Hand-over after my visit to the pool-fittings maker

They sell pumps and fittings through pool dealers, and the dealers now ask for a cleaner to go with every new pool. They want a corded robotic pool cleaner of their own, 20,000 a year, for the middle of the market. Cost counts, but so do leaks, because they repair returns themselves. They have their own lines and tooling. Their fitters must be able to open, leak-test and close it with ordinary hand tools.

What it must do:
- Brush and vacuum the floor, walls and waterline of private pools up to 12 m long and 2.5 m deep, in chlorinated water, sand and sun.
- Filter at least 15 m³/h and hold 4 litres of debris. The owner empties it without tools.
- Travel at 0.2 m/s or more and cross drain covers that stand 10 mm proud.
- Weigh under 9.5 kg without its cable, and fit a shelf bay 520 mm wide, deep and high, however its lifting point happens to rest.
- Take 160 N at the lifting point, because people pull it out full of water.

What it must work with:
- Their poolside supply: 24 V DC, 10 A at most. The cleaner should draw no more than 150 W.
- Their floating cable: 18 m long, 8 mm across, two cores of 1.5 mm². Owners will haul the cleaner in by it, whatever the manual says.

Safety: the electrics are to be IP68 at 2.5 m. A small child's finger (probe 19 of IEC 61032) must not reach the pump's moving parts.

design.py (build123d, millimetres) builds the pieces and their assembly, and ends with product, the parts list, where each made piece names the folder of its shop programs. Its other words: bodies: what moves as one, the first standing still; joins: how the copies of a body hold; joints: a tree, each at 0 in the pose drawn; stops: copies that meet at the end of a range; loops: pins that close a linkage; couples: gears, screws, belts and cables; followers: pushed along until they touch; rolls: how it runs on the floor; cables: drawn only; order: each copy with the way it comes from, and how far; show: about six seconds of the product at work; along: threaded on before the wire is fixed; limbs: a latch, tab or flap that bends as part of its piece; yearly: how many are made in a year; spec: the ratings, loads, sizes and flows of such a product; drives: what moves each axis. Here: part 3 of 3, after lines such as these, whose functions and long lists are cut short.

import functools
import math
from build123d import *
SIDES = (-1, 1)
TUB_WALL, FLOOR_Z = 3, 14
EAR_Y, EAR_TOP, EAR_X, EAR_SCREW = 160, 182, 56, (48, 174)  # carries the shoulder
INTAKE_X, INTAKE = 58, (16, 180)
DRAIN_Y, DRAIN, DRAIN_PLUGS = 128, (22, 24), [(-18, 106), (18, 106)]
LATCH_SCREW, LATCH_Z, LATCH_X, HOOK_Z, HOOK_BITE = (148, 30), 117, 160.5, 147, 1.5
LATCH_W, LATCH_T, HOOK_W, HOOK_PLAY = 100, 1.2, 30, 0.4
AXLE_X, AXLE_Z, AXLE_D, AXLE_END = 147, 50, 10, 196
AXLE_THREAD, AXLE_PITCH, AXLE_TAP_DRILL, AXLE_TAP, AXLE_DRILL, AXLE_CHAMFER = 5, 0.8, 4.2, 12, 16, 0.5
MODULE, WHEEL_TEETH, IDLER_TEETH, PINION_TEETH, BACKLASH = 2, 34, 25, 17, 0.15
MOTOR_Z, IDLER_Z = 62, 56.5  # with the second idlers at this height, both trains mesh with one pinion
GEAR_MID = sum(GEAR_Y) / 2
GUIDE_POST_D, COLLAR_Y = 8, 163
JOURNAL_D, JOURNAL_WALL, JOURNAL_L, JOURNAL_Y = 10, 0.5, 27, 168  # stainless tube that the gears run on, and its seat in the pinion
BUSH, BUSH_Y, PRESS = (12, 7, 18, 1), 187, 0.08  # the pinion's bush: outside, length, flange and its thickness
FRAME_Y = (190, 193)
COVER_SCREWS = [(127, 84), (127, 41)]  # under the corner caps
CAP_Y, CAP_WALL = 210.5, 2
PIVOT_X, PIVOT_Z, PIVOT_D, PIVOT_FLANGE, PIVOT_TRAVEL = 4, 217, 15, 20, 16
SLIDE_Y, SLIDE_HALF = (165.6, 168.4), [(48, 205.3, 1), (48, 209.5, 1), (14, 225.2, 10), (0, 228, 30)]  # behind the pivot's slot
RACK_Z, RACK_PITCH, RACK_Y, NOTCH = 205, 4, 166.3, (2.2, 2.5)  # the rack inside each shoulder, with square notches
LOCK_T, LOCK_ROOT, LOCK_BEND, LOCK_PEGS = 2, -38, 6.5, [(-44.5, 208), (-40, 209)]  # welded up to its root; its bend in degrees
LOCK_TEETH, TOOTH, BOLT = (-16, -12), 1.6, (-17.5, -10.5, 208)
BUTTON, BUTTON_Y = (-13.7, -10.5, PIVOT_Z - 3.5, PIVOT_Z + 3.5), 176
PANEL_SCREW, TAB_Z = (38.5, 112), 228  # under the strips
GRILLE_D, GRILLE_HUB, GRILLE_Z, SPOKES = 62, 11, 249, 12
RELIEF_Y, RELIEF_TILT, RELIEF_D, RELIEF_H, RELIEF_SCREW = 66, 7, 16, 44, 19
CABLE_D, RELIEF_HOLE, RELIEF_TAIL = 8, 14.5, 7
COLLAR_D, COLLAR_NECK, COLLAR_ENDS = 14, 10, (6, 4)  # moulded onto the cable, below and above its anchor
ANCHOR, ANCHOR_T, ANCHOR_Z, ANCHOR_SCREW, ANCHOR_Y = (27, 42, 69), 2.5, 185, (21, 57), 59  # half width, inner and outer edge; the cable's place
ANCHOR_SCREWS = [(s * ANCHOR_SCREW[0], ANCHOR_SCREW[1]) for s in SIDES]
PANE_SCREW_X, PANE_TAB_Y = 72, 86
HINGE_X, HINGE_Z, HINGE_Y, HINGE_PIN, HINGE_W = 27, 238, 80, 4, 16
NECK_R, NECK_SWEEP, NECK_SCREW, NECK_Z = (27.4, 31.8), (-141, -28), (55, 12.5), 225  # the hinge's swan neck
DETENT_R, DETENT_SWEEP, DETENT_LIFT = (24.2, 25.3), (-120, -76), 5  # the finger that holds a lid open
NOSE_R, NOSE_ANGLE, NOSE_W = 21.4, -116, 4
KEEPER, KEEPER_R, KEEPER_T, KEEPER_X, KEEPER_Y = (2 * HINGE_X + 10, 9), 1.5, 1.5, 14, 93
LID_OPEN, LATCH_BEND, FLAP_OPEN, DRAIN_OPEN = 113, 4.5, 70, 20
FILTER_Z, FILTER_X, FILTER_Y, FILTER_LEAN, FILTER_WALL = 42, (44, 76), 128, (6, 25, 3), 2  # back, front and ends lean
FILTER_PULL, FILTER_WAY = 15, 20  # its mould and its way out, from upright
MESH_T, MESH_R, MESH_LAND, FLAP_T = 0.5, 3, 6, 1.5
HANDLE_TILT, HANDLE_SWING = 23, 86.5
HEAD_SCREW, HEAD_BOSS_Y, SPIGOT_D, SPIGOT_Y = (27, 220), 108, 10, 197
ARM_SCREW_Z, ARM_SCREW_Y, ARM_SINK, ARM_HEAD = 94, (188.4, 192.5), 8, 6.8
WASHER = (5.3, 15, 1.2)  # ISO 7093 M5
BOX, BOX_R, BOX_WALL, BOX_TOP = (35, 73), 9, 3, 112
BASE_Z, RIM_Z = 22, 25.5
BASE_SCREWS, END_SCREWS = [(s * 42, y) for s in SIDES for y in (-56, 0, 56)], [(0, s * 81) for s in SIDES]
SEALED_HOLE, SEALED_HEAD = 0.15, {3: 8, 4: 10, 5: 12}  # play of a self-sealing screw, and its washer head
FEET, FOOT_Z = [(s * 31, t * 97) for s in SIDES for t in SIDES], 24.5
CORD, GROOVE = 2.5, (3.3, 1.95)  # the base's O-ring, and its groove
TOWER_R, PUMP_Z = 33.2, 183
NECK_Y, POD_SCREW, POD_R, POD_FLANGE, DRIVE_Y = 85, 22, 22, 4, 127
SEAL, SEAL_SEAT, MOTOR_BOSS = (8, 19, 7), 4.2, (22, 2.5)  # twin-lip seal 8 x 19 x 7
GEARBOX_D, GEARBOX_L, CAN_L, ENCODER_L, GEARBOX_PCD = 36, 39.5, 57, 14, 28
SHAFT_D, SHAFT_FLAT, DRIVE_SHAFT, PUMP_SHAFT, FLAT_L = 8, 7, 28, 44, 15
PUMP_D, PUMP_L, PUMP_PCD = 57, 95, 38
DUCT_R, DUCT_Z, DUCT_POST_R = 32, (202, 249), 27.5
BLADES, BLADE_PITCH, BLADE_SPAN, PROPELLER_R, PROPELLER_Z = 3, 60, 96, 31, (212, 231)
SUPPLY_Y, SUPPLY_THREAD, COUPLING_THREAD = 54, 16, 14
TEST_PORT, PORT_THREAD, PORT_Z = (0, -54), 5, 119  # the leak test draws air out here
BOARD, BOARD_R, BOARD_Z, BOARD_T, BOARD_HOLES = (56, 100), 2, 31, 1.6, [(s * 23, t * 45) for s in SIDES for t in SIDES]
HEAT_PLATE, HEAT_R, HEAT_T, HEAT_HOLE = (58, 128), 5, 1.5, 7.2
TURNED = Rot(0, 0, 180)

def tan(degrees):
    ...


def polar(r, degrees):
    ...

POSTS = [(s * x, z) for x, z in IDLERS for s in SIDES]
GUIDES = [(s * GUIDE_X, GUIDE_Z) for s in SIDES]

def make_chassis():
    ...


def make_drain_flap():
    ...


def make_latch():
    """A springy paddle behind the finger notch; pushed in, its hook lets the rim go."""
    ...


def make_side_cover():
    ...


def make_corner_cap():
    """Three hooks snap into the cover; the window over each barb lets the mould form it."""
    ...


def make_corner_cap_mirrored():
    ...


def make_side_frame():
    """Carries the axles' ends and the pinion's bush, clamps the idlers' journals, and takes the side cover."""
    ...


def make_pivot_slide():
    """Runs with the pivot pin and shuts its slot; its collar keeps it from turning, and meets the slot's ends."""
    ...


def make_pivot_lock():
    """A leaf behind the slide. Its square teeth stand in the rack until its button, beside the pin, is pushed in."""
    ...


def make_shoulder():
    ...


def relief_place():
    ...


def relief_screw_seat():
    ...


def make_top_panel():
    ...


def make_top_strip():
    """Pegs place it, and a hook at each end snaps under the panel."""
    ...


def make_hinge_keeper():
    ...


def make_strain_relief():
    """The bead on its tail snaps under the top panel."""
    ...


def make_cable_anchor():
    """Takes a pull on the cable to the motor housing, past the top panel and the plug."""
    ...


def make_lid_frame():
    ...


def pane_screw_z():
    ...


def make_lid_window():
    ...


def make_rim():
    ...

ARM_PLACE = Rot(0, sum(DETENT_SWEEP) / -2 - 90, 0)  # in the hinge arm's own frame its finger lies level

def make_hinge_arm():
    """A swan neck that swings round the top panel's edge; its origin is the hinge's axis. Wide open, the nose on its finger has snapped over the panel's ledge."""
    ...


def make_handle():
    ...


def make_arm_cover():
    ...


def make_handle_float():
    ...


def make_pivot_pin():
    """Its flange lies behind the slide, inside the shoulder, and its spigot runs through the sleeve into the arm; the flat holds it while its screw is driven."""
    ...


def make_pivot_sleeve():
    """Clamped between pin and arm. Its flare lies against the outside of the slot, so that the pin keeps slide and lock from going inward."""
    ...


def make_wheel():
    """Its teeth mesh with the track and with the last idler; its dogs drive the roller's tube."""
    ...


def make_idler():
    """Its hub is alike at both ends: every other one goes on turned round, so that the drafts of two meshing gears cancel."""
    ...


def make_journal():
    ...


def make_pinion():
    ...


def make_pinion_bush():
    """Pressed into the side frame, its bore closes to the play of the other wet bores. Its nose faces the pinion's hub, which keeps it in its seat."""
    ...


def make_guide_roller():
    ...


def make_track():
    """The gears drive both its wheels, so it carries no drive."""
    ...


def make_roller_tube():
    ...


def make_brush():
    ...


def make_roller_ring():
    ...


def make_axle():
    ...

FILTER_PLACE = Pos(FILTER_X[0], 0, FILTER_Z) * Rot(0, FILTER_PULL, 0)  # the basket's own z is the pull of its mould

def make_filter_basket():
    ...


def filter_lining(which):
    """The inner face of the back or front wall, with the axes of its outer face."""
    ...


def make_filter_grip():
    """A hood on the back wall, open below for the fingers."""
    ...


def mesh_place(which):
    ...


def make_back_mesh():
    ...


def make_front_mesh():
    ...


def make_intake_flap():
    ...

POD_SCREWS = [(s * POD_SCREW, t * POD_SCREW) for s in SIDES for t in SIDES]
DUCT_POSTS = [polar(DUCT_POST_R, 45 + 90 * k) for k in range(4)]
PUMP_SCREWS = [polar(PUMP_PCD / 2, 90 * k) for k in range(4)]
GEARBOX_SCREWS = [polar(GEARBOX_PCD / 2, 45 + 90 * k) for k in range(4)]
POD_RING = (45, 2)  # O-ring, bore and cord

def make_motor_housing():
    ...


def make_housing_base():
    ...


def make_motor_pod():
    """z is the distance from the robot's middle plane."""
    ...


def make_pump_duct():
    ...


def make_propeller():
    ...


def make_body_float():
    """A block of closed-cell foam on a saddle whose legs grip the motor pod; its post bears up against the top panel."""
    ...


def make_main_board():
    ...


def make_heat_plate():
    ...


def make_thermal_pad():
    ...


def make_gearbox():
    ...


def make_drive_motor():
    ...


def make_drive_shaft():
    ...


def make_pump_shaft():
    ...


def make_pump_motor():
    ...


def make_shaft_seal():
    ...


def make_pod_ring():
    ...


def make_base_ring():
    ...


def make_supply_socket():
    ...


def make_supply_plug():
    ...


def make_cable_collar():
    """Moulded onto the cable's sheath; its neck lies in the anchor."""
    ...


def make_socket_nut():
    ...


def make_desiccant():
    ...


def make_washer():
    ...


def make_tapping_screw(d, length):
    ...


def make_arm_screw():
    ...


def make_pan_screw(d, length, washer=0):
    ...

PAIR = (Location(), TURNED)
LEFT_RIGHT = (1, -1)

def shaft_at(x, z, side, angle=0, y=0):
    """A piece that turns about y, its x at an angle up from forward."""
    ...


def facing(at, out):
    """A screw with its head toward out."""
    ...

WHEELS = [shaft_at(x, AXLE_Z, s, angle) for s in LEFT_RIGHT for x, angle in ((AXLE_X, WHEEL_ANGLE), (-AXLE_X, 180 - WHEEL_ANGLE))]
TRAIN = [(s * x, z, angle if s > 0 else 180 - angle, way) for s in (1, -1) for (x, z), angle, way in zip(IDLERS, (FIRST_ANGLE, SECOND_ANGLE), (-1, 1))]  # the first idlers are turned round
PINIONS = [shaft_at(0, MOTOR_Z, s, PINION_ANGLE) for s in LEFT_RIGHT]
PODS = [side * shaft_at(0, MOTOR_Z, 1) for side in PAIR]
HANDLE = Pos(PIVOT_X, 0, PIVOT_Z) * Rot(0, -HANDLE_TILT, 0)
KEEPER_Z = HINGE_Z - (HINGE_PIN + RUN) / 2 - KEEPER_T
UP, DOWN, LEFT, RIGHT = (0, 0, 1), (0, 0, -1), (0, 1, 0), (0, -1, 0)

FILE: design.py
if __name__ == "__main__":
    drain_flap, latch, side_frame, side_cover, cap, cap_mirrored = make_drain_flap(), make_latch(), make_side_frame(), make_side_cover(), make_corner_cap(), make_corner_cap_mirrored()
    shoulder, strip, keeper, lid_frame, window, rim, hinge_arm = make_shoulder(), make_top_strip(), make_hinge_keeper(), make_lid_frame(), make_lid_window(), make_rim(), make_hinge_arm()
    arm_cover, handle_float, pivot_pin, pivot_slide, body_float = make_arm_cover(), make_handle_float(), make_pivot_pin(), make_pivot_slide(), make_body_float()
    pivot_lock, pivot_sleeve, filter_grip, journal, bush = make_pivot_lock(), make_pivot_sleeve(), make_filter_grip(), make_journal(), make_pinion_bush()
    wheel, idler, pinion, guide, track, tube, brush, ring, axle = make_wheel(), make_idler(), make_pinion(), make_guide_roller(), make_track(), make_roller_tube(), make_brush(), make_roller_ring(), make_axle()
    filter_basket, back_mesh, front_mesh, intake_flap = make_filter_basket(), make_back_mesh(), make_front_mesh(), make_intake_flap()
    pod, gearbox, drive_motor, drive_shaft, seal, pod_ring = make_motor_pod(), make_gearbox(), make_drive_motor(), make_drive_shaft(), make_shaft_seal(), make_pod_ring()
    small, short, medium, large = make_tapping_screw(2.9, 9.5), make_tapping_screw(3.5, 9.5), make_tapping_screw(3.5, 13), make_tapping_screw(4.2, 16)
    m4, m5, arm_screw, washer = make_pan_screw(4, 10), make_pan_screw(5, 12), make_arm_screw(), make_washer()
    sealing_m3, sealing_m4 = make_pan_screw(3, 16, SEALED_HEAD[3]), make_pan_screw(4, 10, SEALED_HEAD[4])
    assembly = Compound(children=[
        Location() * make_chassis(),  # Chassis-1
        *[side * drain_flap for side in PAIR],  # Drain flap
        *[end * latch for end in PAIR],  # Latch
        *[end * Pos(LATCH_SCREW[0], s * LATCH_SCREW[1], LATCH_Z + 2.4) * small for end in PAIR for s in SIDES],  # Latch screw
        Location() * make_motor_housing(),  # Motor housing-1
        Pos(0, 0, PUMP_Z) * make_pump_motor(),  # Pump motor-1
        Pos(0, 0, PUMP_Z) * make_pump_shaft(),  # Pump shaft-1
        *[Pos(*at, PUMP_Z + BOX_WALL) * sealing_m4 for at in PUMP_SCREWS],  # Pump screw
        *[place * Pos(0, 0, face + SEAL_SEAT) * seal for place, face in ((PODS[0], DRIVE_Y), (PODS[1], DRIVE_Y), (Location(), PUMP_Z))],  # Shaft seal
        Pos(0, SUPPLY_Y, BOX_TOP) * make_supply_socket(),  # Supply socket-1
        Pos(0, SUPPLY_Y, BOX_TOP - BOX_WALL) * make_socket_nut(),  # Socket nut-1
        Pos(0, SUPPLY_Y, BOX_TOP) * make_supply_plug(),  # Supply plug-1
        *[place * pod for place in PODS],  # Motor pod
        *[place * Pos(0, 0, NECK_Y + 0.78) * pod_ring for place in PODS],  # Pod ring
        *[place * Pos(0, 0, DRIVE_Y) * gearbox for place in PODS],  # Gearbox
        *[place * Pos(0, 0, DRIVE_Y) * drive_motor for place in PODS],  # Drive motor
        *[place * Pos(0, 0, DRIVE_Y) * drive_shaft for place in PINIONS],  # Drive shaft
        *[place * Pos(*at, DRIVE_Y + SEAL_SEAT + SEAL[2] + 0.3) * sealing_m3 for place in PODS for at in GEARBOX_SCREWS],  # Gearbox screw
        *[place * Pos(*at, NECK_Y + POD_FLANGE) * medium for place in PODS for at in POD_SCREWS],  # Pod screw
        Location() * make_housing_base(),  # Housing base-1
        Pos(0, 0, RIM_Z - GROOVE[1] / 2) * make_base_ring(),  # Base ring-1
        Pos(0, 0, RIM_Z) * make_heat_plate(),  # Heat plate-1
        Pos(0, 0, RIM_Z + HEAT_T) * make_thermal_pad(),  # Thermal pad-1
        Pos(0, -BOARD[1] / 2 - 7.5, RIM_Z + HEAT_T) * make_desiccant(),  # Desiccant-1
        Pos(0, 0, BOARD_Z) * make_main_board(),  # Main board-1
        *[Pos(*at, BOARD_Z + BOARD_T) * small for at in BOARD_HOLES],  # Board screw
        *[facing((*at, BASE_Z), DOWN) * medium for at in BASE_SCREWS + END_SCREWS],  # Base screw
        Location() * make_pump_duct(),  # Pump duct-1
        *[Pos(*at, DUCT_Z[0] + 2.5) * medium for at in DUCT_POSTS],  # Duct screw
        Location() * make_propeller(),  # Propeller-1
        Pos(0, 0, PROPELLER_Z[1]) * m4,  # Propeller screw-1
        Pos(*TEST_PORT, PORT_Z) * make_pan_screw(5, 10, SEALED_HEAD[5]),  # Port screw-1
        *[Pos(*at, FOOT_Z) * short for at in FEET],  # Foot screw
        Pos(0, 0, ANCHOR_Z) * make_cable_anchor(),  # Cable anchor-1
        *[Pos(*at, ANCHOR_Z + ANCHOR_T) * medium for at in ANCHOR_SCREWS],  # Anchor screw
        Pos(0, ANCHOR_Y, ANCHOR_Z) * make_cable_collar(),  # Cable collar-1
        *[side * body_float for side in PAIR],  # Body float
        *[end * shaft_at(AXLE_X, AXLE_Z, 1) * axle for end in PAIR],  # Axle
        *[place * tube for place in WHEELS],  # Roller tube
        *[place * ring for place in WHEELS],  # Roller ring
        *[place * brush for place in WHEELS],  # Brush
        *[place * wheel for place in WHEELS],  # Wheel
        *[place * pinion for place in PINIONS],  # Pinion
        *[place * Pos(0, 0, DRIVE_Y + DRIVE_SHAFT + 3) * m4 for place in PINIONS],  # Pinion screw
        *[shaft_at(x, z, s * way, angle, (way - 1) * GEAR_MID) * idler for s in LEFT_RIGHT for x, z, angle, way in TRAIN],  # Idler
        *[shaft_at(x, z, s, 0, y) * journal for s in LEFT_RIGHT for x, z, y in ((0, MOTOR_Z, JOURNAL_Y), *((*at, COLLAR_Y) for at in POSTS))],  # Journal
        *[shaft_at(*at, s) * guide for s in LEFT_RIGHT for at in GUIDES],  # Guide roller
        *[side * Rot(90, 0, 0) * track for side in PAIR[::-1]],  # Track
        *[side * side_frame for side in PAIR],  # Side frame
        *[side * facing((0, BUSH_Y, MOTOR_Z), RIGHT) * bush for side in PAIR],  # Pinion bush
        *[side * facing((x, FRAME_Y[1], z), LEFT) * large for side in PAIR for x, z in POSTS],  # Frame screw
        *[side * facing((s * AXLE_X, AXLE_END + 3, AXLE_Z), LEFT) * m5 for side in PAIR for s in SIDES],  # Axle screw
        *[side * side_cover for side in PAIR],  # Side cover
        *[side * facing((s * x, CAP_Y, z), LEFT) * large for side in PAIR for x, z in COVER_SCREWS for s in SIDES],  # Cover screw
        *[side * cap for side in PAIR],  # Corner cap
        *[side * cap_mirrored for side in PAIR],  # Corner cap mirrored
        *[side * shoulder for side in PAIR],  # Shoulder
        *[side * facing((s * EAR_SCREW[0], EAR_Y - 2.85, EAR_SCREW[1]), RIGHT) * large for side in PAIR for s in SIDES],  # Shoulder screw
        *[Pos(PIVOT_X, 0, 0) * side * pivot_slide for side in PAIR],  # Pivot slide
        *[Pos(PIVOT_X, 0, 0) * side * pivot_lock for side in PAIR],  # Pivot lock
        HANDLE * make_handle(),  # Handle-1
        *[HANDLE * side * handle_float for side in PAIR],  # Handle float
        *[HANDLE * side * arm_cover for side in PAIR],  # Arm cover
        *[HANDLE * side * facing((s * HEAD_SCREW[0], HEAD_BOSS_Y + 2.5, HEAD_SCREW[1]), LEFT) * medium for side in PAIR for s in SIDES],  # Head screw
        *[HANDLE * side * shaft_at(0, 0, 1) * pivot_pin for side in PAIR],  # Pivot pin
        *[HANDLE * side * shaft_at(0, 0, 1) * pivot_sleeve for side in PAIR],  # Pivot sleeve
        *[HANDLE * side * facing((0, SPIGOT_Y, 0), LEFT) * washer for side in PAIR],  # Pivot washer
        *[HANDLE * side * facing((0, SPIGOT_Y + WASHER[2], 0), LEFT) * large for side in PAIR],  # Pivot screw
        *[HANDLE * side * facing((0, ARM_SCREW_Y[0] + (ARM_SINK - ARM_HEAD) / 2, ARM_SCREW_Z), RIGHT) * arm_screw for side in PAIR],  # Arm screw
        *[end * FILTER_PLACE * filter_basket for end in PAIR],  # Filter basket
        *[end * mesh_place("back") * back_mesh for end in PAIR],  # Back mesh
        *[end * mesh_place("front") * front_mesh for end in PAIR],  # Front mesh
        *[end * filter_lining("back") * filter_grip for end in PAIR],  # Filter grip
        *[end * intake_flap for end in PAIR],  # Intake flap
        Location() * make_top_panel(),  # Top panel-1
        *[end * lid_frame for end in PAIR],  # Lid frame
        *[end * window for end in PAIR],  # Lid window
        *[end * Pos(PANE_SCREW_X, 0, pane_screw_z()) * small for end in PAIR],  # Window screw
        Location() * rim,  # Front rim-1
        TURNED * rim,  # Rear rim-1
        *[end * Pos(HINGE_X, s * HINGE_Y, HINGE_Z) * ARM_PLACE * hinge_arm for end in PAIR for s in SIDES],  # Hinge arm
        *[end * facing((NECK_SCREW[0], s * HINGE_Y + t * NECK_SCREW[1], NECK_Z - 2.5), DOWN) * short for end in PAIR for s in SIDES for t in SIDES],  # Hinge screw
        *[side * Pos(0, KEEPER_Y, KEEPER_Z) * keeper for side in PAIR],  # Hinge keeper
        *[side * facing((s * KEEPER_X, KEEPER_Y, KEEPER_Z), DOWN) * small for side in PAIR for s in SIDES],  # Keeper screw
        relief_place() * make_strain_relief(),  # Strain relief-1
        Pos(*relief_screw_seat()) * small,  # Relief screw-1
        *[Pos(s * PANEL_SCREW[0], t * PANEL_SCREW[1], TAB_Z + 2) * medium for s in SIDES for t in SIDES],  # Panel screw
        *[end * strip for end in PAIR],  # Top strip
    ])

GREY, BLACK, MAGENTA, VIOLET, LIGHT, WHITE = "#36444b plastic", "#1c1d1e plastic", "#ee2a72 plastic", "#3c3760 plastic", "#8d8d8d plastic", "#c9cac6 plastic"
GEARMOTOR = "planetary gear motor 36 mm, 24 V, 100 rpm, 1.9 N m, 1.3 A, Hall encoder, 28 mm stainless shaft"
SEALING, LOCKING = "self-sealing {}, with a washer head, an O-ring under it and a locking patch", "{}, with a locking patch"
PUMP_MOTOR = "brushed DC motor 57 x 95, 24 V, 90 W, 3.8 A, 2800 rpm, 0.25 N m, with a thermal cut-out, two ball bearings, stainless shaft"


def made(name, material, finish, **more):
    return {name: {"folder": name.lower().replace(" ", "_"), "material": material, "finish": finish, **more}}


def screws(size, *names):
    return {f"{name} screw": {"bought": size, "material": "stainless steel 316", "finish": "stainless steel"} for name in names}


def special_screw(name, d, length, grams):
    pitch = {3: 0.5, 4: 0.7, 5: 0.8}[d]
    return {"bought": name.format(f"pan head screw M{d}x{length}, A4"), "material": "stainless steel 316", "finish": "stainless steel", "grams": grams, "threads": [thread(d, pitch, (0, 0), 0, -length, True)]}


def thread(d, pitch, at, start, end, male=False):
    return {"male": male, "d": d, "pitch": pitch, "from": [*at, start], "to": [*at, end]}


def of(name, k, each=1):
    """The copies of a piece that belong to the k-th side or end."""
    return [f"{name}-{k * each + n + 1}" for n in range(each)]


def put(copies, way=None, travel=40, **more):
    return {"put": copies, **({"from": list(way), "travel": travel} if way else {}), **more}


def hinge(name, x, z):
    return {"name": name, "type": "hinge", "on": "chassis", "moves": name, "at": [x, 0, z], "axis": [0, 1, 0]}


ENDS, HANDS = ("front", "rear"), ("left", "right")
OUT, AHEAD = (LEFT, RIGHT), (1, -1)
PIVOTS, SLIDE_RANGE = [[PIVOT_X, s * sum(SLIDE_Y) / 2, PIVOT_Z] for s in LEFT_RIGHT], [-PIVOT_TRAVEL - PIVOT_X, PIVOT_TRAVEL - PIVOT_X]
bodies = {"chassis": [], "pump": ["Pump shaft-1", "Propeller-1", "Propeller screw-1"], "left slide": ["Pivot slide-1", "Pivot lock-1"], "right slide": ["Pivot slide-2", "Pivot lock-2"],
          "handle": ["Handle-1", *of("Head screw", 0, 4), *(c for name in ("Handle float", "Arm cover", "Arm screw", "Pivot pin", "Pivot sleeve", "Pivot washer", "Pivot screw") for c in of(name, 0, 2))]}
joints = [{"name": "pump", "type": "hinge", "on": "chassis", "moves": "pump", "at": [0, 0, PUMP_Z], "axis": [0, 0, -1]},  # clockwise from above: the blades lift the water
          *({"name": f"{hand} slide", "type": "slide", "on": "chassis", "moves": f"{hand} slide", "at": pivot, "axis": [1, 0, 0], "range": SLIDE_RANGE,
             "after": {f"{side} lock": LOCK_BEND for side in HANDS}, "holds_by": [*of("Pivot lock", k), *of("Shoulder", k)]} for k, (hand, pivot) in enumerate(zip(HANDS, PIVOTS))),
          {"name": "handle", "type": "hinge", "on": "left slide", "moves": "handle", "at": PIVOTS[0], "axis": [0, 1, 0], "range": [HANDLE_TILT - HANDLE_SWING, HANDLE_TILT + HANDLE_SWING], "holds_by": "posed"}]
joins = [["Shaft seal-3", "Motor housing-1", "press"], ["Desiccant-1", "Heat plate-1", "glue"], ["Thermal pad-1", "Heat plate-1", "glue"]]  # both are self-adhesive
joins += [["Cable collar-1", "Cable anchor-1", "snap"], ["Strain relief-1", "Top panel-1", "snap"]]
couples, limbs, followers, pod_steps, roller_steps, side_steps, handle_steps, filter_steps, lid_steps = [], [], [], [], [], [], [], [], []

for k, (hand, out) in enumerate(zip(HANDS, OUT)):
    (front, rear), idlers, guides, (pinion_copy,), (belt,), (stub, *journals) = of("Wheel", k, 2), of("Idler", k, 4), of("Guide roller", k, 2), of("Pinion", k), of("Track", k), of("Journal", k, 5)
    idler_names = [f"{hand} {end} {nth} idler" for end in ENDS for nth in ("first", "second")]
    for n, name in enumerate((f"{hand} track", f"{hand} rear wheel"), 2 * k):
        bodies[name] = [c for piece in ("Wheel", "Roller tube", "Roller ring", "Brush") for c in of(piece, n)]
        joints.append(hinge(name, AHEAD[n % 2] * AXLE_X, AXLE_Z))
        joins.append([*of("Brush", n), *of("Roller tube", n), "press"])
        inward = [-v for v in out]
        roller_steps += [{"group": f"roller {n + 1}", "steps": [put(of("Roller tube", n)), put(of("Roller ring", n), inward, 170), put(of("Brush", n), inward, 170)]}, put([f"@roller {n + 1}"], out, 230)]
    for name, copies, at in (*((name, [copy], place[:2]) for name, copy, place in zip(idler_names, idlers, TRAIN)), (f"{hand} pinion", [pinion_copy, stub, *of("Drive shaft", k), *of("Pinion screw", k)], (0, MOTOR_Z)),
                             (f"{hand} rear guide", guides[:1], GUIDES[0]), (f"{hand} front guide", guides[1:], GUIDES[1])):
        bodies[name] = copies
        joints.append(hinge(name, *at))
    train = [(f"{hand} track", front, WHEEL_TEETH), *((idler_names[n], idlers[n], IDLER_TEETH) for n in (1, 0)), (f"{hand} pinion", pinion_copy, PINION_TEETH),
             *((idler_names[n], idlers[n], IDLER_TEETH) for n in (2, 3)), (f"{hand} rear wheel", rear, WHEEL_TEETH)]
    couples += [{"follows": name, "drive": drive, "ratio": -driving / teeth, "between": [copy, driver]} for (drive, driver, driving), (name, copy, teeth) in zip(train, train[1:])]
    couples += [{"follows": f"{hand} {name}", "drive": f"{hand} track", "between": [copy, front], "belt": belt} for name, copy in zip(("rear guide", "front guide"), guides)]
    joins += [[*of("Shaft seal", k), *of("Motor pod", k), "press"], [*of("Body float", k), *of("Motor pod", k), "clamp"], [*of("Drain flap", k), "Chassis-1", "snap"],
              [stub, pinion_copy, "press"], [*of("Pinion bush", k), *of("Side frame", k), "press"], [*of("Pivot lock", k), *of("Pivot slide", k), "weld"],
              *([*of(name, k), *of("Side cover", k), "snap"] for name in ("Corner cap", "Corner cap mirrored"))]
    s = out[1]
    limbs += [{"name": f"{hand} lock", "of": of("Pivot lock", k)[0], "box": [[LOCK_ROOT, SLIDE_Y[0] - 3, RACK_Z - 3], [BOLT[1] + 1, BUTTON_Y + 1, BUTTON[3] + 1]],
               "at": [PIVOT_X + s * LOCK_ROOT, s * (SLIDE_Y[0] - LOCK_T / 2), RACK_Z + 5], "axis": [0, 0, -1], "range": [0, LOCK_BEND]},
              {"name": f"{hand} drain", "of": of("Drain flap", k)[0], "box": [[-40, DRAIN_Y - 16, FLOOR_Z - 2], [40, DRAIN_Y + 20, FLOOR_Z + 1]],
               "at": [0, s * (DRAIN_Y - 16), FLOOR_Z - 0.75], "axis": [-s, 0, 0], "range": [0, DRAIN_OPEN]}]  # as far as the floor lets it; lifted out of the pool it opens wide
    pod_steps += [{"group": f"{hand} drive", "steps": [put(of("Motor pod", k)), put(of("Pod ring", k), inward, 15), put(of("Gearbox", k) + of("Drive motor", k) + of("Drive shaft", k), inward, 85),
                                                       put(of("Gearbox screw", k, 4), out, 25), put(of("Shaft seal", k), out, 30)]},
                  put([f"@{hand} drive"], out, 85), put(of("Pod screw", k, 4), out, 20)]
    side_steps += [{"group": f"{hand} pinion", "steps": [put([pinion_copy]), put([stub], out, 20)]}, put([f"@{hand} pinion"], out, 75), put(of("Pinion screw", k), out, 55),
                   put(journals, out), put(idlers[::2], out), put(idlers[1::2], out), put(guides, out), put([belt], out), put([front, rear], out, 60),
                   {"group": f"{hand} frame", "steps": [put(of("Side frame", k)), put(of("Pinion bush", k), inward, 15)]}, put([f"@{hand} frame"], out, 20), put(of("Frame screw", k, 4) + of("Axle screw", k, 2), out, 25),
                   put(of("Side cover", k), out, 70), put(of("Cover screw", k, 4), out, 25), put(of("Corner cap", k) + of("Corner cap mirrored", k), out, 20)]
    handle_steps += [{"group": f"{hand} shoulder", "steps": [put(of("Shoulder", k)), {"group": f"{hand} slide", "steps": [put(of("Pivot slide", k)), put(of("Pivot lock", k), inward, 15)]},
                                                             put([f"@{hand} slide"], path=[[0, -s * 20, 0], [0, 0, -90]]), put(of("Pivot pin", k), inward, 95), put(of("Pivot sleeve", k), out, 35)]},
                     put([f"@{hand} shoulder"], path=[[0, -s * 12, 0], [0, 0, -70]]), put(of("Pivot washer", k), out, 30), put(of("Pivot screw", k), out, 45), put(of("Handle float", k), out, 130),
                     put(of("Arm cover", k), out, 120), put(of("Head screw", k, 2), out, 120), put(of("Arm screw", k), path=[[0, -s * 20, 0], [150, 0, 60]])]
for k, (end, s) in enumerate(zip(ENDS, AHEAD)):
    rim_copy, way = f"{end.title()} rim-1", [s * math.sin(math.radians(FILTER_WAY)), 0, math.cos(math.radians(FILTER_WAY))]
    bodies[f"{end} lid"] = [*of("Lid frame", k), *of("Lid window", k), *of("Window screw", k), rim_copy, *of("Hinge arm", k, 2), *of("Hinge screw", k, 4)]
    bodies[f"{end} filter"] = [c for name in ("Filter basket", "Back mesh", "Front mesh", "Filter grip", "Intake flap") for c in of(name, k)]
    freed = {f"{end} latch": LATCH_BEND, "handle": HANDLE_TILT - s * 20}
    joints += [{"name": f"{end} lid", "type": "hinge", "on": "chassis", "moves": f"{end} lid", "at": [s * HINGE_X, 0, HINGE_Z], "axis": [0, -s, 0], "range": [0, LID_OPEN], "after": freed, "holds_by": "hand"},
               {"name": f"{end} filter", "type": "slide", "on": "chassis", "moves": f"{end} filter", "at": [s * INTAKE_X, 0, FILTER_Z], "axis": way, "range": [0, 160], "comes_out": True, "holds_by": "hand", "after": {**freed, f"{end} lid": LID_OPEN}}]
    limbs += [{"name": f"{end} latch", "of": of("Latch", k)[0], "box": [[LATCH_X - 2, -LATCH_W, LATCH_Z + 3], [LATCH_X + 4, LATCH_W, HOOK_Z + 4]], "at": [s * (LATCH_X - LATCH_T / 2), 0, LATCH_Z + 3], "axis": [0, -s, 0], "range": [0, LATCH_BEND]},
              {"name": f"{end} flap", "of": of("Intake flap", k)[0], "box": [[INTAKE_X - 11, -95, FILTER_Z + 1], [INTAKE_X + 9, 95, FILTER_Z + 4]], "at": [s * (INTAKE_X + 9), 0, FILTER_Z + FILTER_WALL + FLAP_T / 2], "axis": [0, s, 0], "range": [0, FLAP_OPEN]}]
    root = polar(sum(DETENT_R) / 2, DETENT_SWEEP[1])
    for n, (copy, t) in enumerate(zip(of("Hinge arm", k, 2), SIDES), 1):
        limbs.append({"name": f"{end} detent {n}", "of": copy, "box": [[-9.8, -HINGE_W, -DETENT_R[1] - 0.15], [8.8, HINGE_W, 2 - NOSE_R]],
                      "at": [s * (HINGE_X + root[0]), s * t * HINGE_Y, HINGE_Z + root[1]], "axis": [0, -s, 0], "range": [0, DETENT_LIFT]})
        followers.append({"joint": f"{end} detent {n}", "between": [copy, "Top panel-1"], "toward": -1})
    joins += [[*of("Lid window", k), *of("Lid frame", k), "weld"], [rim_copy, *of("Lid frame", k), "weld"], [*of("Top strip", k), "Top panel-1", "snap"], [*of("Intake flap", k), *of("Filter basket", k), "snap"],
              *([*of(name, k), *of("Filter basket", k), "weld"] for name in ("Back mesh", "Front mesh", "Filter grip"))]  # the welds are ultrasonic, and their melting beads are left off
    lining = [put(of(name, k), path=[[s * inward, 0, 0], [s * 220 * tan(lean), 0, 220]]) for name, inward, lean in (("Back mesh", 3, FILTER_LEAN[0]), ("Front mesh", -3, FILTER_LEAN[1]))]
    filter_steps += [{"group": f"{end} filter", "steps": [put(of("Filter basket", k)), put(of("Intake flap", k), (s * 0.2, 0, 1), 220), *lining, put(of("Filter grip", k), path=[[s * 5, 0, -5 * tan(FILTER_LEAN[0])], [s * 12, 0, 60]])]},
                     put([f"@{end} filter"], path=[[v * 120 for v in way], [s * 200, 0, 0]])]
    lid_steps += [{"group": f"{end} lid", "steps": [put(of("Lid frame", k)), put(of("Lid window", k), UP, 90), put(of("Window screw", k), UP, 20), put([rim_copy], (s, 0, 0), 130)]},
                  put([f"@{end} lid"], UP, 120), put(of("Hinge screw", k, 4), DOWN, 20)]

# Rails: 24 V, 10 A at most (9.5 A with all drives at their peak), from the poolside supply (a cabinet of its own, with the stop key) by the floating cable to J1; 3.3 V, 20 mA from U1 for controller, gyroscope and encoders.
# Pump motor, 3.8 A (5.9 A at its peak), with its own thermal cut-out: fuse F2 (5 A slow), transistor Q1 (eases the pump when the whole draw stays above 6.2 A), plug J2, two cores of 1 mm2.
# Left and right gearmotor, 1.3 A (limited to 1.8 A), each with its Hall encoder: fuse F1 (4 A), bridges U3 and U4, plugs J3 and J4, six cores.
PLUGS = {"J1": (22, 28), "J2": (-22, -28), "J3": (22, -14), "J4": (-22, 14)}
PLUG_Z, SOCKET_Y = BOARD_Z + BOARD_T + 10, DRIVE_Y - GEARBOX_L - CAN_L - ENCODER_L - 4.5
RELIEF_WAY = [0, -math.sin(math.radians(RELIEF_TILT)), -math.cos(math.radians(RELIEF_TILT))]


def cable(d, finish, *points):
    return {"d": d, "finish": finish, "through": [["chassis", list(at), list(way)] for at, way in points]}


# The floating cable ends here at the strain relief; its 18 m outside, and the slack that lets the top panel be lifted, are left off
cables = [cable(CABLE_D, "grey rubber", *(((relief_place() * Pos(0, 0, z)).position, RELIEF_WAY) for z in (RELIEF_H, -RELIEF_TAIL - 2)),
                *(((0, y, z), DOWN) for y, z in ((ANCHOR_Y, ANCHOR_Z + 8), (ANCHOR_Y, ANCHOR_Z - COLLAR_ENDS[0]), (SUPPLY_Y, BOX_TOP + 40), (SUPPLY_Y, BOX_TOP + 36))))]
LOOP_X = 25  # each lead lies in a service loop beside the motors, so that it can be plugged in with the base 80 mm off
for s, colour in zip(SIDES, ("brown rubber", "blue rubber")):
    x = LOOP_X + s * 1.5
    supply_loop = [((x, y, z), way) for y, z, way in ((39, 87, RIGHT), (26, 87, RIGHT), (17, 78, DOWN), (26, 69, LEFT), (52, 73, LEFT), (62.5, 62.5, DOWN), (52, 52, RIGHT), (41, 53.5, RIGHT))]
    pump_loop = [((-x, y, z), way) for y, z, way in ((-22, 72, RIGHT), (-38, 88, (0, -0.4, 1)), (-51, 98, RIGHT), (-62, 86, DOWN), (-62, 64, DOWN), (-51, 53, LEFT), (-39, 53, LEFT))]
    cables += [cable(2.8, colour, ((0, SUPPLY_Y + s * 3, BOX_TOP - 14), DOWN), ((11, SUPPLY_Y + s * 3, 87), (1, 0, 0)), *supply_loop, ((PLUGS["J1"][0], PLUGS["J1"][1] + s * 2, PLUG_Z), DOWN)),
               cable(2.2, colour, ((-23, s * 8, PUMP_Z - PUMP_L - 6), DOWN), *pump_loop, ((PLUGS["J2"][0], PLUGS["J2"][1] + s * 2, PLUG_Z), DOWN))]
for s, plug_name in ((1, "J3"), (-1, "J4")):
    loop = [((s * LOOP_X, s * y, z), way) for y, z, way in ((-12, 66, (0, -s, 0.4)), (-51, 75, (0, -s, 0)), (-62, 64, DOWN), (-51, 53, (0, s, 0)), (-25, 53, (0, s, 0)))]
    cables.append(cable(2.6, "black rubber", ((s * 7, s * SOCKET_Y, MOTOR_Z), (0, -s, 0)), *loop, ((*PLUGS[plug_name], PLUG_Z), DOWN)))

product = {
    "name": "Robotic pool cleaner",
    "yearly": 20000,
    "pieces": {
        **made("Chassis", "ASA", GREY), **made("Drain flap", "rubber EPDM", "black rubber"), **made("Latch", "acetal (POM)", "#66686a plastic"),
        **made("Side frame", "PP-GF30", "#77797a plastic"), **made("Side cover", "ASA", GREY), **made("Corner cap", "ASA", GREY), **made("Corner cap mirrored", "ASA", GREY),
        **made("Shoulder", "ASA", GREY), **made("Top panel", "ASA", GREY), **made("Top strip", "PC", "#0b3a42 plastic"), **made("Strain relief", "TPU", "#858585 rubber"),
        **made("Hinge keeper", "stainless steel 316", "stainless steel"), **made("Hinge arm", "PBT-GF30", BLACK), **made("Lid frame", "ASA", BLACK), **made("Lid window", "PC", "#505050 smoked clear"),
        **made("Front rim", "ASA", MAGENTA, folder="rim"), **made("Rear rim", "ASA", GREY, folder="rim"),
        **made("Handle", "ASA", GREY), **made("Arm cover", "ASA", MAGENTA), **made("Pivot pin", "acetal (POM)", VIOLET), **made("Pivot slide", "acetal (POM)", VIOLET), **made("Pivot lock", "acetal (POM)", VIOLET),
        **made("Pivot sleeve", "acetal (POM)", VIOLET), **made("Handle float", "foam", "white foam"), **made("Body float", "foam", "grey foam"),
        **made("Wheel", "acetal (POM)", WHITE), **made("Idler", "acetal (POM)", WHITE), **made("Pinion", "PBT-GF30", BLACK), **made("Guide roller", "acetal (POM)", WHITE), **made("Track", "TPU", "#a5a5aa rubber"),
        **made("Pinion bush", "acetal (POM)", WHITE), **made("Roller tube", "PP", LIGHT), **made("Roller ring", "PP", LIGHT), **made("Brush", "TPE", "#858585 rubber"),
        **made("Axle", "stainless steel 316", "stainless steel", threads=[thread(AXLE_THREAD, AXLE_PITCH, (0, 0), s * AXLE_END, s * (AXLE_END - AXLE_TAP)) for s in SIDES]),
        **made("Journal", "stainless steel 316", "stainless steel"), **made("Cable anchor", "stainless steel 316", "stainless steel"), **made("Filter grip", "PP", "#8a8a8a plastic"),
        **made("Filter basket", "PP", "#8a8a8a plastic"), **made("Back mesh", "fabric", "#5a5a5a fabric"), **made("Front mesh", "fabric", "#5a5a5a fabric"), **made("Intake flap", "silicone", "grey rubber"),
        **made("Motor housing", "PP-GF30", BLACK, threads=[thread(PORT_THREAD, 0.8, TEST_PORT, PORT_Z, BOX_TOP - BOX_WALL)]), **made("Housing base", "PP-GF30", BLACK), **made("Motor pod", "PP-GF30", BLACK), **made("Pump duct", "PP", BLACK), **made("Propeller", "PP-GF30", BLACK),
        **made("Main board", "FR4", "green"), **made("Heat plate", "aluminium 5052-H32", "aluminium"), **made("Thermal pad", "silicone", "grey rubber"),
        "Gearbox": {"bought": GEARMOTOR, "material": "steel and zinc", "finish": "steel", "grams": 182, "threads": [thread(3, 0.5, at, 0, -7) for at in GEARBOX_SCREWS]},
        "Drive motor": {"bought": GEARMOTOR, "material": "zinc steel", "finish": "grey zinc steel", "grams": 227},
        "Drive shaft": {"bought": GEARMOTOR, "material": "stainless steel 316", "finish": "stainless steel", "grams": 13, "threads": [thread(4, 0.7, (0, 0), DRIVE_SHAFT, DRIVE_SHAFT - 10)]},
        "Pump motor": {"bought": PUMP_MOTOR, "material": "zinc steel", "finish": "grey zinc steel", "grams": 1050, "threads": [thread(4, 0.7, at, 0, -9) for at in PUMP_SCREWS]},
        "Pump shaft": {"bought": PUMP_MOTOR, "material": "stainless steel 316", "finish": "stainless steel", "grams": 20, "threads": [thread(4, 0.7, (0, 0), PUMP_SHAFT, PUMP_SHAFT - 10)]},
        "Shaft seal": {"bought": "twin-lip rotary shaft seal 8 x 19 x 7, NBR, stainless spring", "material": "rubber NBR", "finish": "black rubber", "grams": 4},
        "Pod ring": {"bought": f"ORING {POD_RING[0]}x{POD_RING[1]}", "material": "rubber NBR", "finish": "black rubber"},
        "Base ring": {"bought": "O-ring 130 x 2.5, NBR 70", "material": "rubber NBR", "finish": "black rubber", "grams": 2.5},
        "Supply socket": {"bought": "power inlet socket, 2 poles, keyed, 30 V DC 10 A, IP68, M16 x 1.5 with sealing washer", "material": "PA6", "finish": "black", "grams": 8,
                          "threads": [thread(SUPPLY_THREAD, 1.5, (0, 0), 0, -9, True), thread(COUPLING_THREAD, 1, (0, 0), 4, 13, True)]},
        "Supply plug": {"bought": "rewirable power plug, 2 poles, keyed, IP68, for the floating supply lead 2 x 1.5 mm2", "material": "PA6", "finish": "black", "grams": 12, "threads": [thread(COUPLING_THREAD, 1, (0, 0), 5, 13)]},
        "Cable collar": {"bought": "anchor collar of the floating supply lead, PUR, moulded onto its sheath", "material": "TPU", "finish": "grey rubber", "grams": 1.2},
        "Socket nut": {"bought": "locknut M16 x 1.5, nylon", "material": "PA6", "finish": "light grey", "grams": 1.3, "threads": [thread(SUPPLY_THREAD, 1.5, (0, 0), 0, -5)]},
        "Desiccant": {"bought": "silica gel sachet 3 g, self-adhesive", "material": "paper", "finish": "white", "grams": 3},
        "Pivot washer": {"bought": "large washer ISO 7093 M5, A4", "material": "stainless steel 316", "finish": "stainless steel", "grams": 1.5},
        "Arm screw": {"bought": "countersunk tapping screw ISO 7050 3.5 x 13, A4, black", "material": "stainless steel 316", "finish": "blackened steel", "grams": 0.9, "threads": [thread(3.5, -1.3, (0, 0), -2, -13, True)]},
        "Gearbox screw": special_screw(SEALING, 3, 16, 1.3), "Pump screw": special_screw(SEALING, 4, 10, 2.2),
        "Port screw": special_screw("self-sealing {}, with a washer head and an O-ring under it", 5, 10, 3.5),
        "Propeller screw": special_screw(LOCKING, 4, 10, 2), "Pinion screw": special_screw(LOCKING, 4, 10, 2), "Axle screw": special_screw(LOCKING, 5, 12, 3.4),
        **screws("TAPPING 2.9x9.5", "Latch", "Board", "Window", "Keeper", "Relief"), **screws("TAPPING 3.5x9.5", "Foot", "Hinge"),
        **screws("TAPPING 3.5x13", "Pod", "Base", "Duct", "Head", "Panel", "Anchor"), **screws("TAPPING 4.2x16", "Frame", "Cover", "Shoulder", "Pivot"),
    },
    "bodies": bodies,
    "joins": joins,
    "joints": joints,
    "loops": [{"between": ["right slide", "handle"], "at": PIVOTS[1], "axis": [0, 1, 0]}],
    "followers": followers,
    "stops": [{"joint": f"{hand} slide", "at": end, "between": [*of("Pivot slide", k), *of("Shoulder", k)]} for k, hand in enumerate(HANDS) for end in SLIDE_RANGE]
             + [{"joint": "handle", "at": HANDLE_TILT + s * HANDLE_SWING, "between": ["Handle-1", copy]} for s in SIDES for copy in of("Shoulder", 0, 2)]
             + [{"joint": f"{end} lid", "at": LID_OPEN, "between": [*of("Lid frame", k), "Top panel-1"]} for k, end in enumerate(ENDS)],
    "couples": couples,
    "limbs": limbs,
    "drives": [*({"joint": f"{hand} track", "by": [*of("Gearbox", k), *of("Drive shaft", k)], "rated": 2.5, "peak": 4, "speed": 300} for k, hand in enumerate(HANDS)),  # at the wheel; the pinion turns twice as fast
               {"joint": "pump", "by": ["Pump motor-1", "Pump shaft-1"], "rated": 0.25, "peak": 0.39, "speed": 16800}],
    "rolls": {"along": [1, 0, 0], "wheels": [[f"{hand} {name}", f"Brush-{2 * k + n + 1}"] for k, hand in enumerate(HANDS) for n, name in enumerate(("track", "rear wheel"))], "driven_by": "right track"},
    "cables": cables,
    "order": [
        put(["Chassis-1"]), put(of("Drain flap", 0, 2), DOWN, 20), put(of("Latch", 0, 2), UP, 80), put(of("Latch screw", 0, 4), UP, 20),
        {"group": "motor unit", "steps": [
            put(["Motor housing-1"]), put(["Pump motor-1", "Pump shaft-1"], DOWN, 210), put(of("Pump screw", 0, 4), UP, 25), put(["Shaft seal-3"], UP, 45),
            put(["Supply socket-1"], UP, 110), put(["Socket nut-1"], DOWN, 90), *pod_steps,
            {"group": "base", "steps": [put(["Housing base-1"]), put(["Base ring-1"], UP, 15), put(["Heat plate-1"], UP, 15), put(["Thermal pad-1", "Desiccant-1"], UP, 15), put(["Main board-1"], UP, 15), put(of("Board screw", 0, 4), UP, 15)]},
            put(["@base"], DOWN, 80), put(of("Base screw", 0, 8), DOWN, 20),  # the leads are plugged in with the base held this far off
            put(["Pump duct-1"], UP, 40), put(of("Duct screw", 0, 4), UP, 65), put(["Propeller-1"], UP, 45), put(["Propeller screw-1"], UP, 35),
            put(["Port screw-1"], UP, 30)]},  # once the unit has passed its leak test
        put(["@motor unit"], UP, 180), put(of("Foot screw", 0, 4), UP, 180),
        put(["Supply plug-1"], UP, 140),  # it is wired to the cable once that is threaded through the top panel, and screwed on through an open lid
        put(["Cable anchor-1"], UP, 70), put(of("Anchor screw", 0, 2), UP, 20), put(["Cable collar-1"], LEFT, 25),
        put(of("Axle", 0, 2), DOWN, 50), *roller_steps, *side_steps, put(of("Body float", 0, 2), UP, 220),
        {"group": "handle", "steps": [put(["Handle-1"]), *handle_steps]},  # on the bench, where the pins' flanges can be held
        put(["@handle"], UP, 110), *(put(of("Shoulder screw", k, 2), OUT[1 - k], 20) for k in range(2)), *filter_steps,
        {"group": "top", "steps": [put(["Top panel-1"]), put(["Strain relief-1"], [-v for v in RELIEF_WAY], 20), put(["Relief screw-1"], UP, 20),
                                   put(of("Hinge arm", 0, 4), DOWN, 40), put(of("Hinge keeper", 0, 2), DOWN, 40), put(of("Keeper screw", 0, 4), DOWN, 20), *lid_steps]},
        put(["@top"], path=[[0, 0, 86], [86, 0, 0], [0, 0, 26], [340, 0, 0]]), put(of("Panel screw", 0, 4), UP, 30), put(of("Top strip", 0, 2), UP, 20),
    ],
    "show": [{"move": {"left track": 400, "right track": 400, "pump": 3600}, "seconds": 2, "steady": True},
             {"move": {"left track": 0, "right track": 0, "pump": 7200, "handle": 70}, "seconds": 2, "steady": True},
             {"move": {"handle": 0, "front latch": LATCH_BEND}, "seconds": 0.7}, {"move": {"front lid": LID_OPEN}, "seconds": 1}, {"move": {"front filter": 150}, "seconds": 1}],
    "spec": {"size": [390, 440, None], "grams": 8400,
             "volts": 24, "watts": 150, "ip": 68,  # IP68 is the motor unit's; the rest is flooded
             "loads": [{"on": "Handle-1", "newtons": 160, "way": list(UP)}],  # lifted out of the pool, full of water
             "flows": [{"of": "water", "bar": 0.05, "in": [s * INTAKE_X, 0, FLOOR_Z + 3], "out": [*polar(20, 180 / SPOKES), GRILLE_Z + 2], "open": {f"{end} flap": FLAP_OPEN}} for end, s in zip(ENDS, AHEAD)]},
}
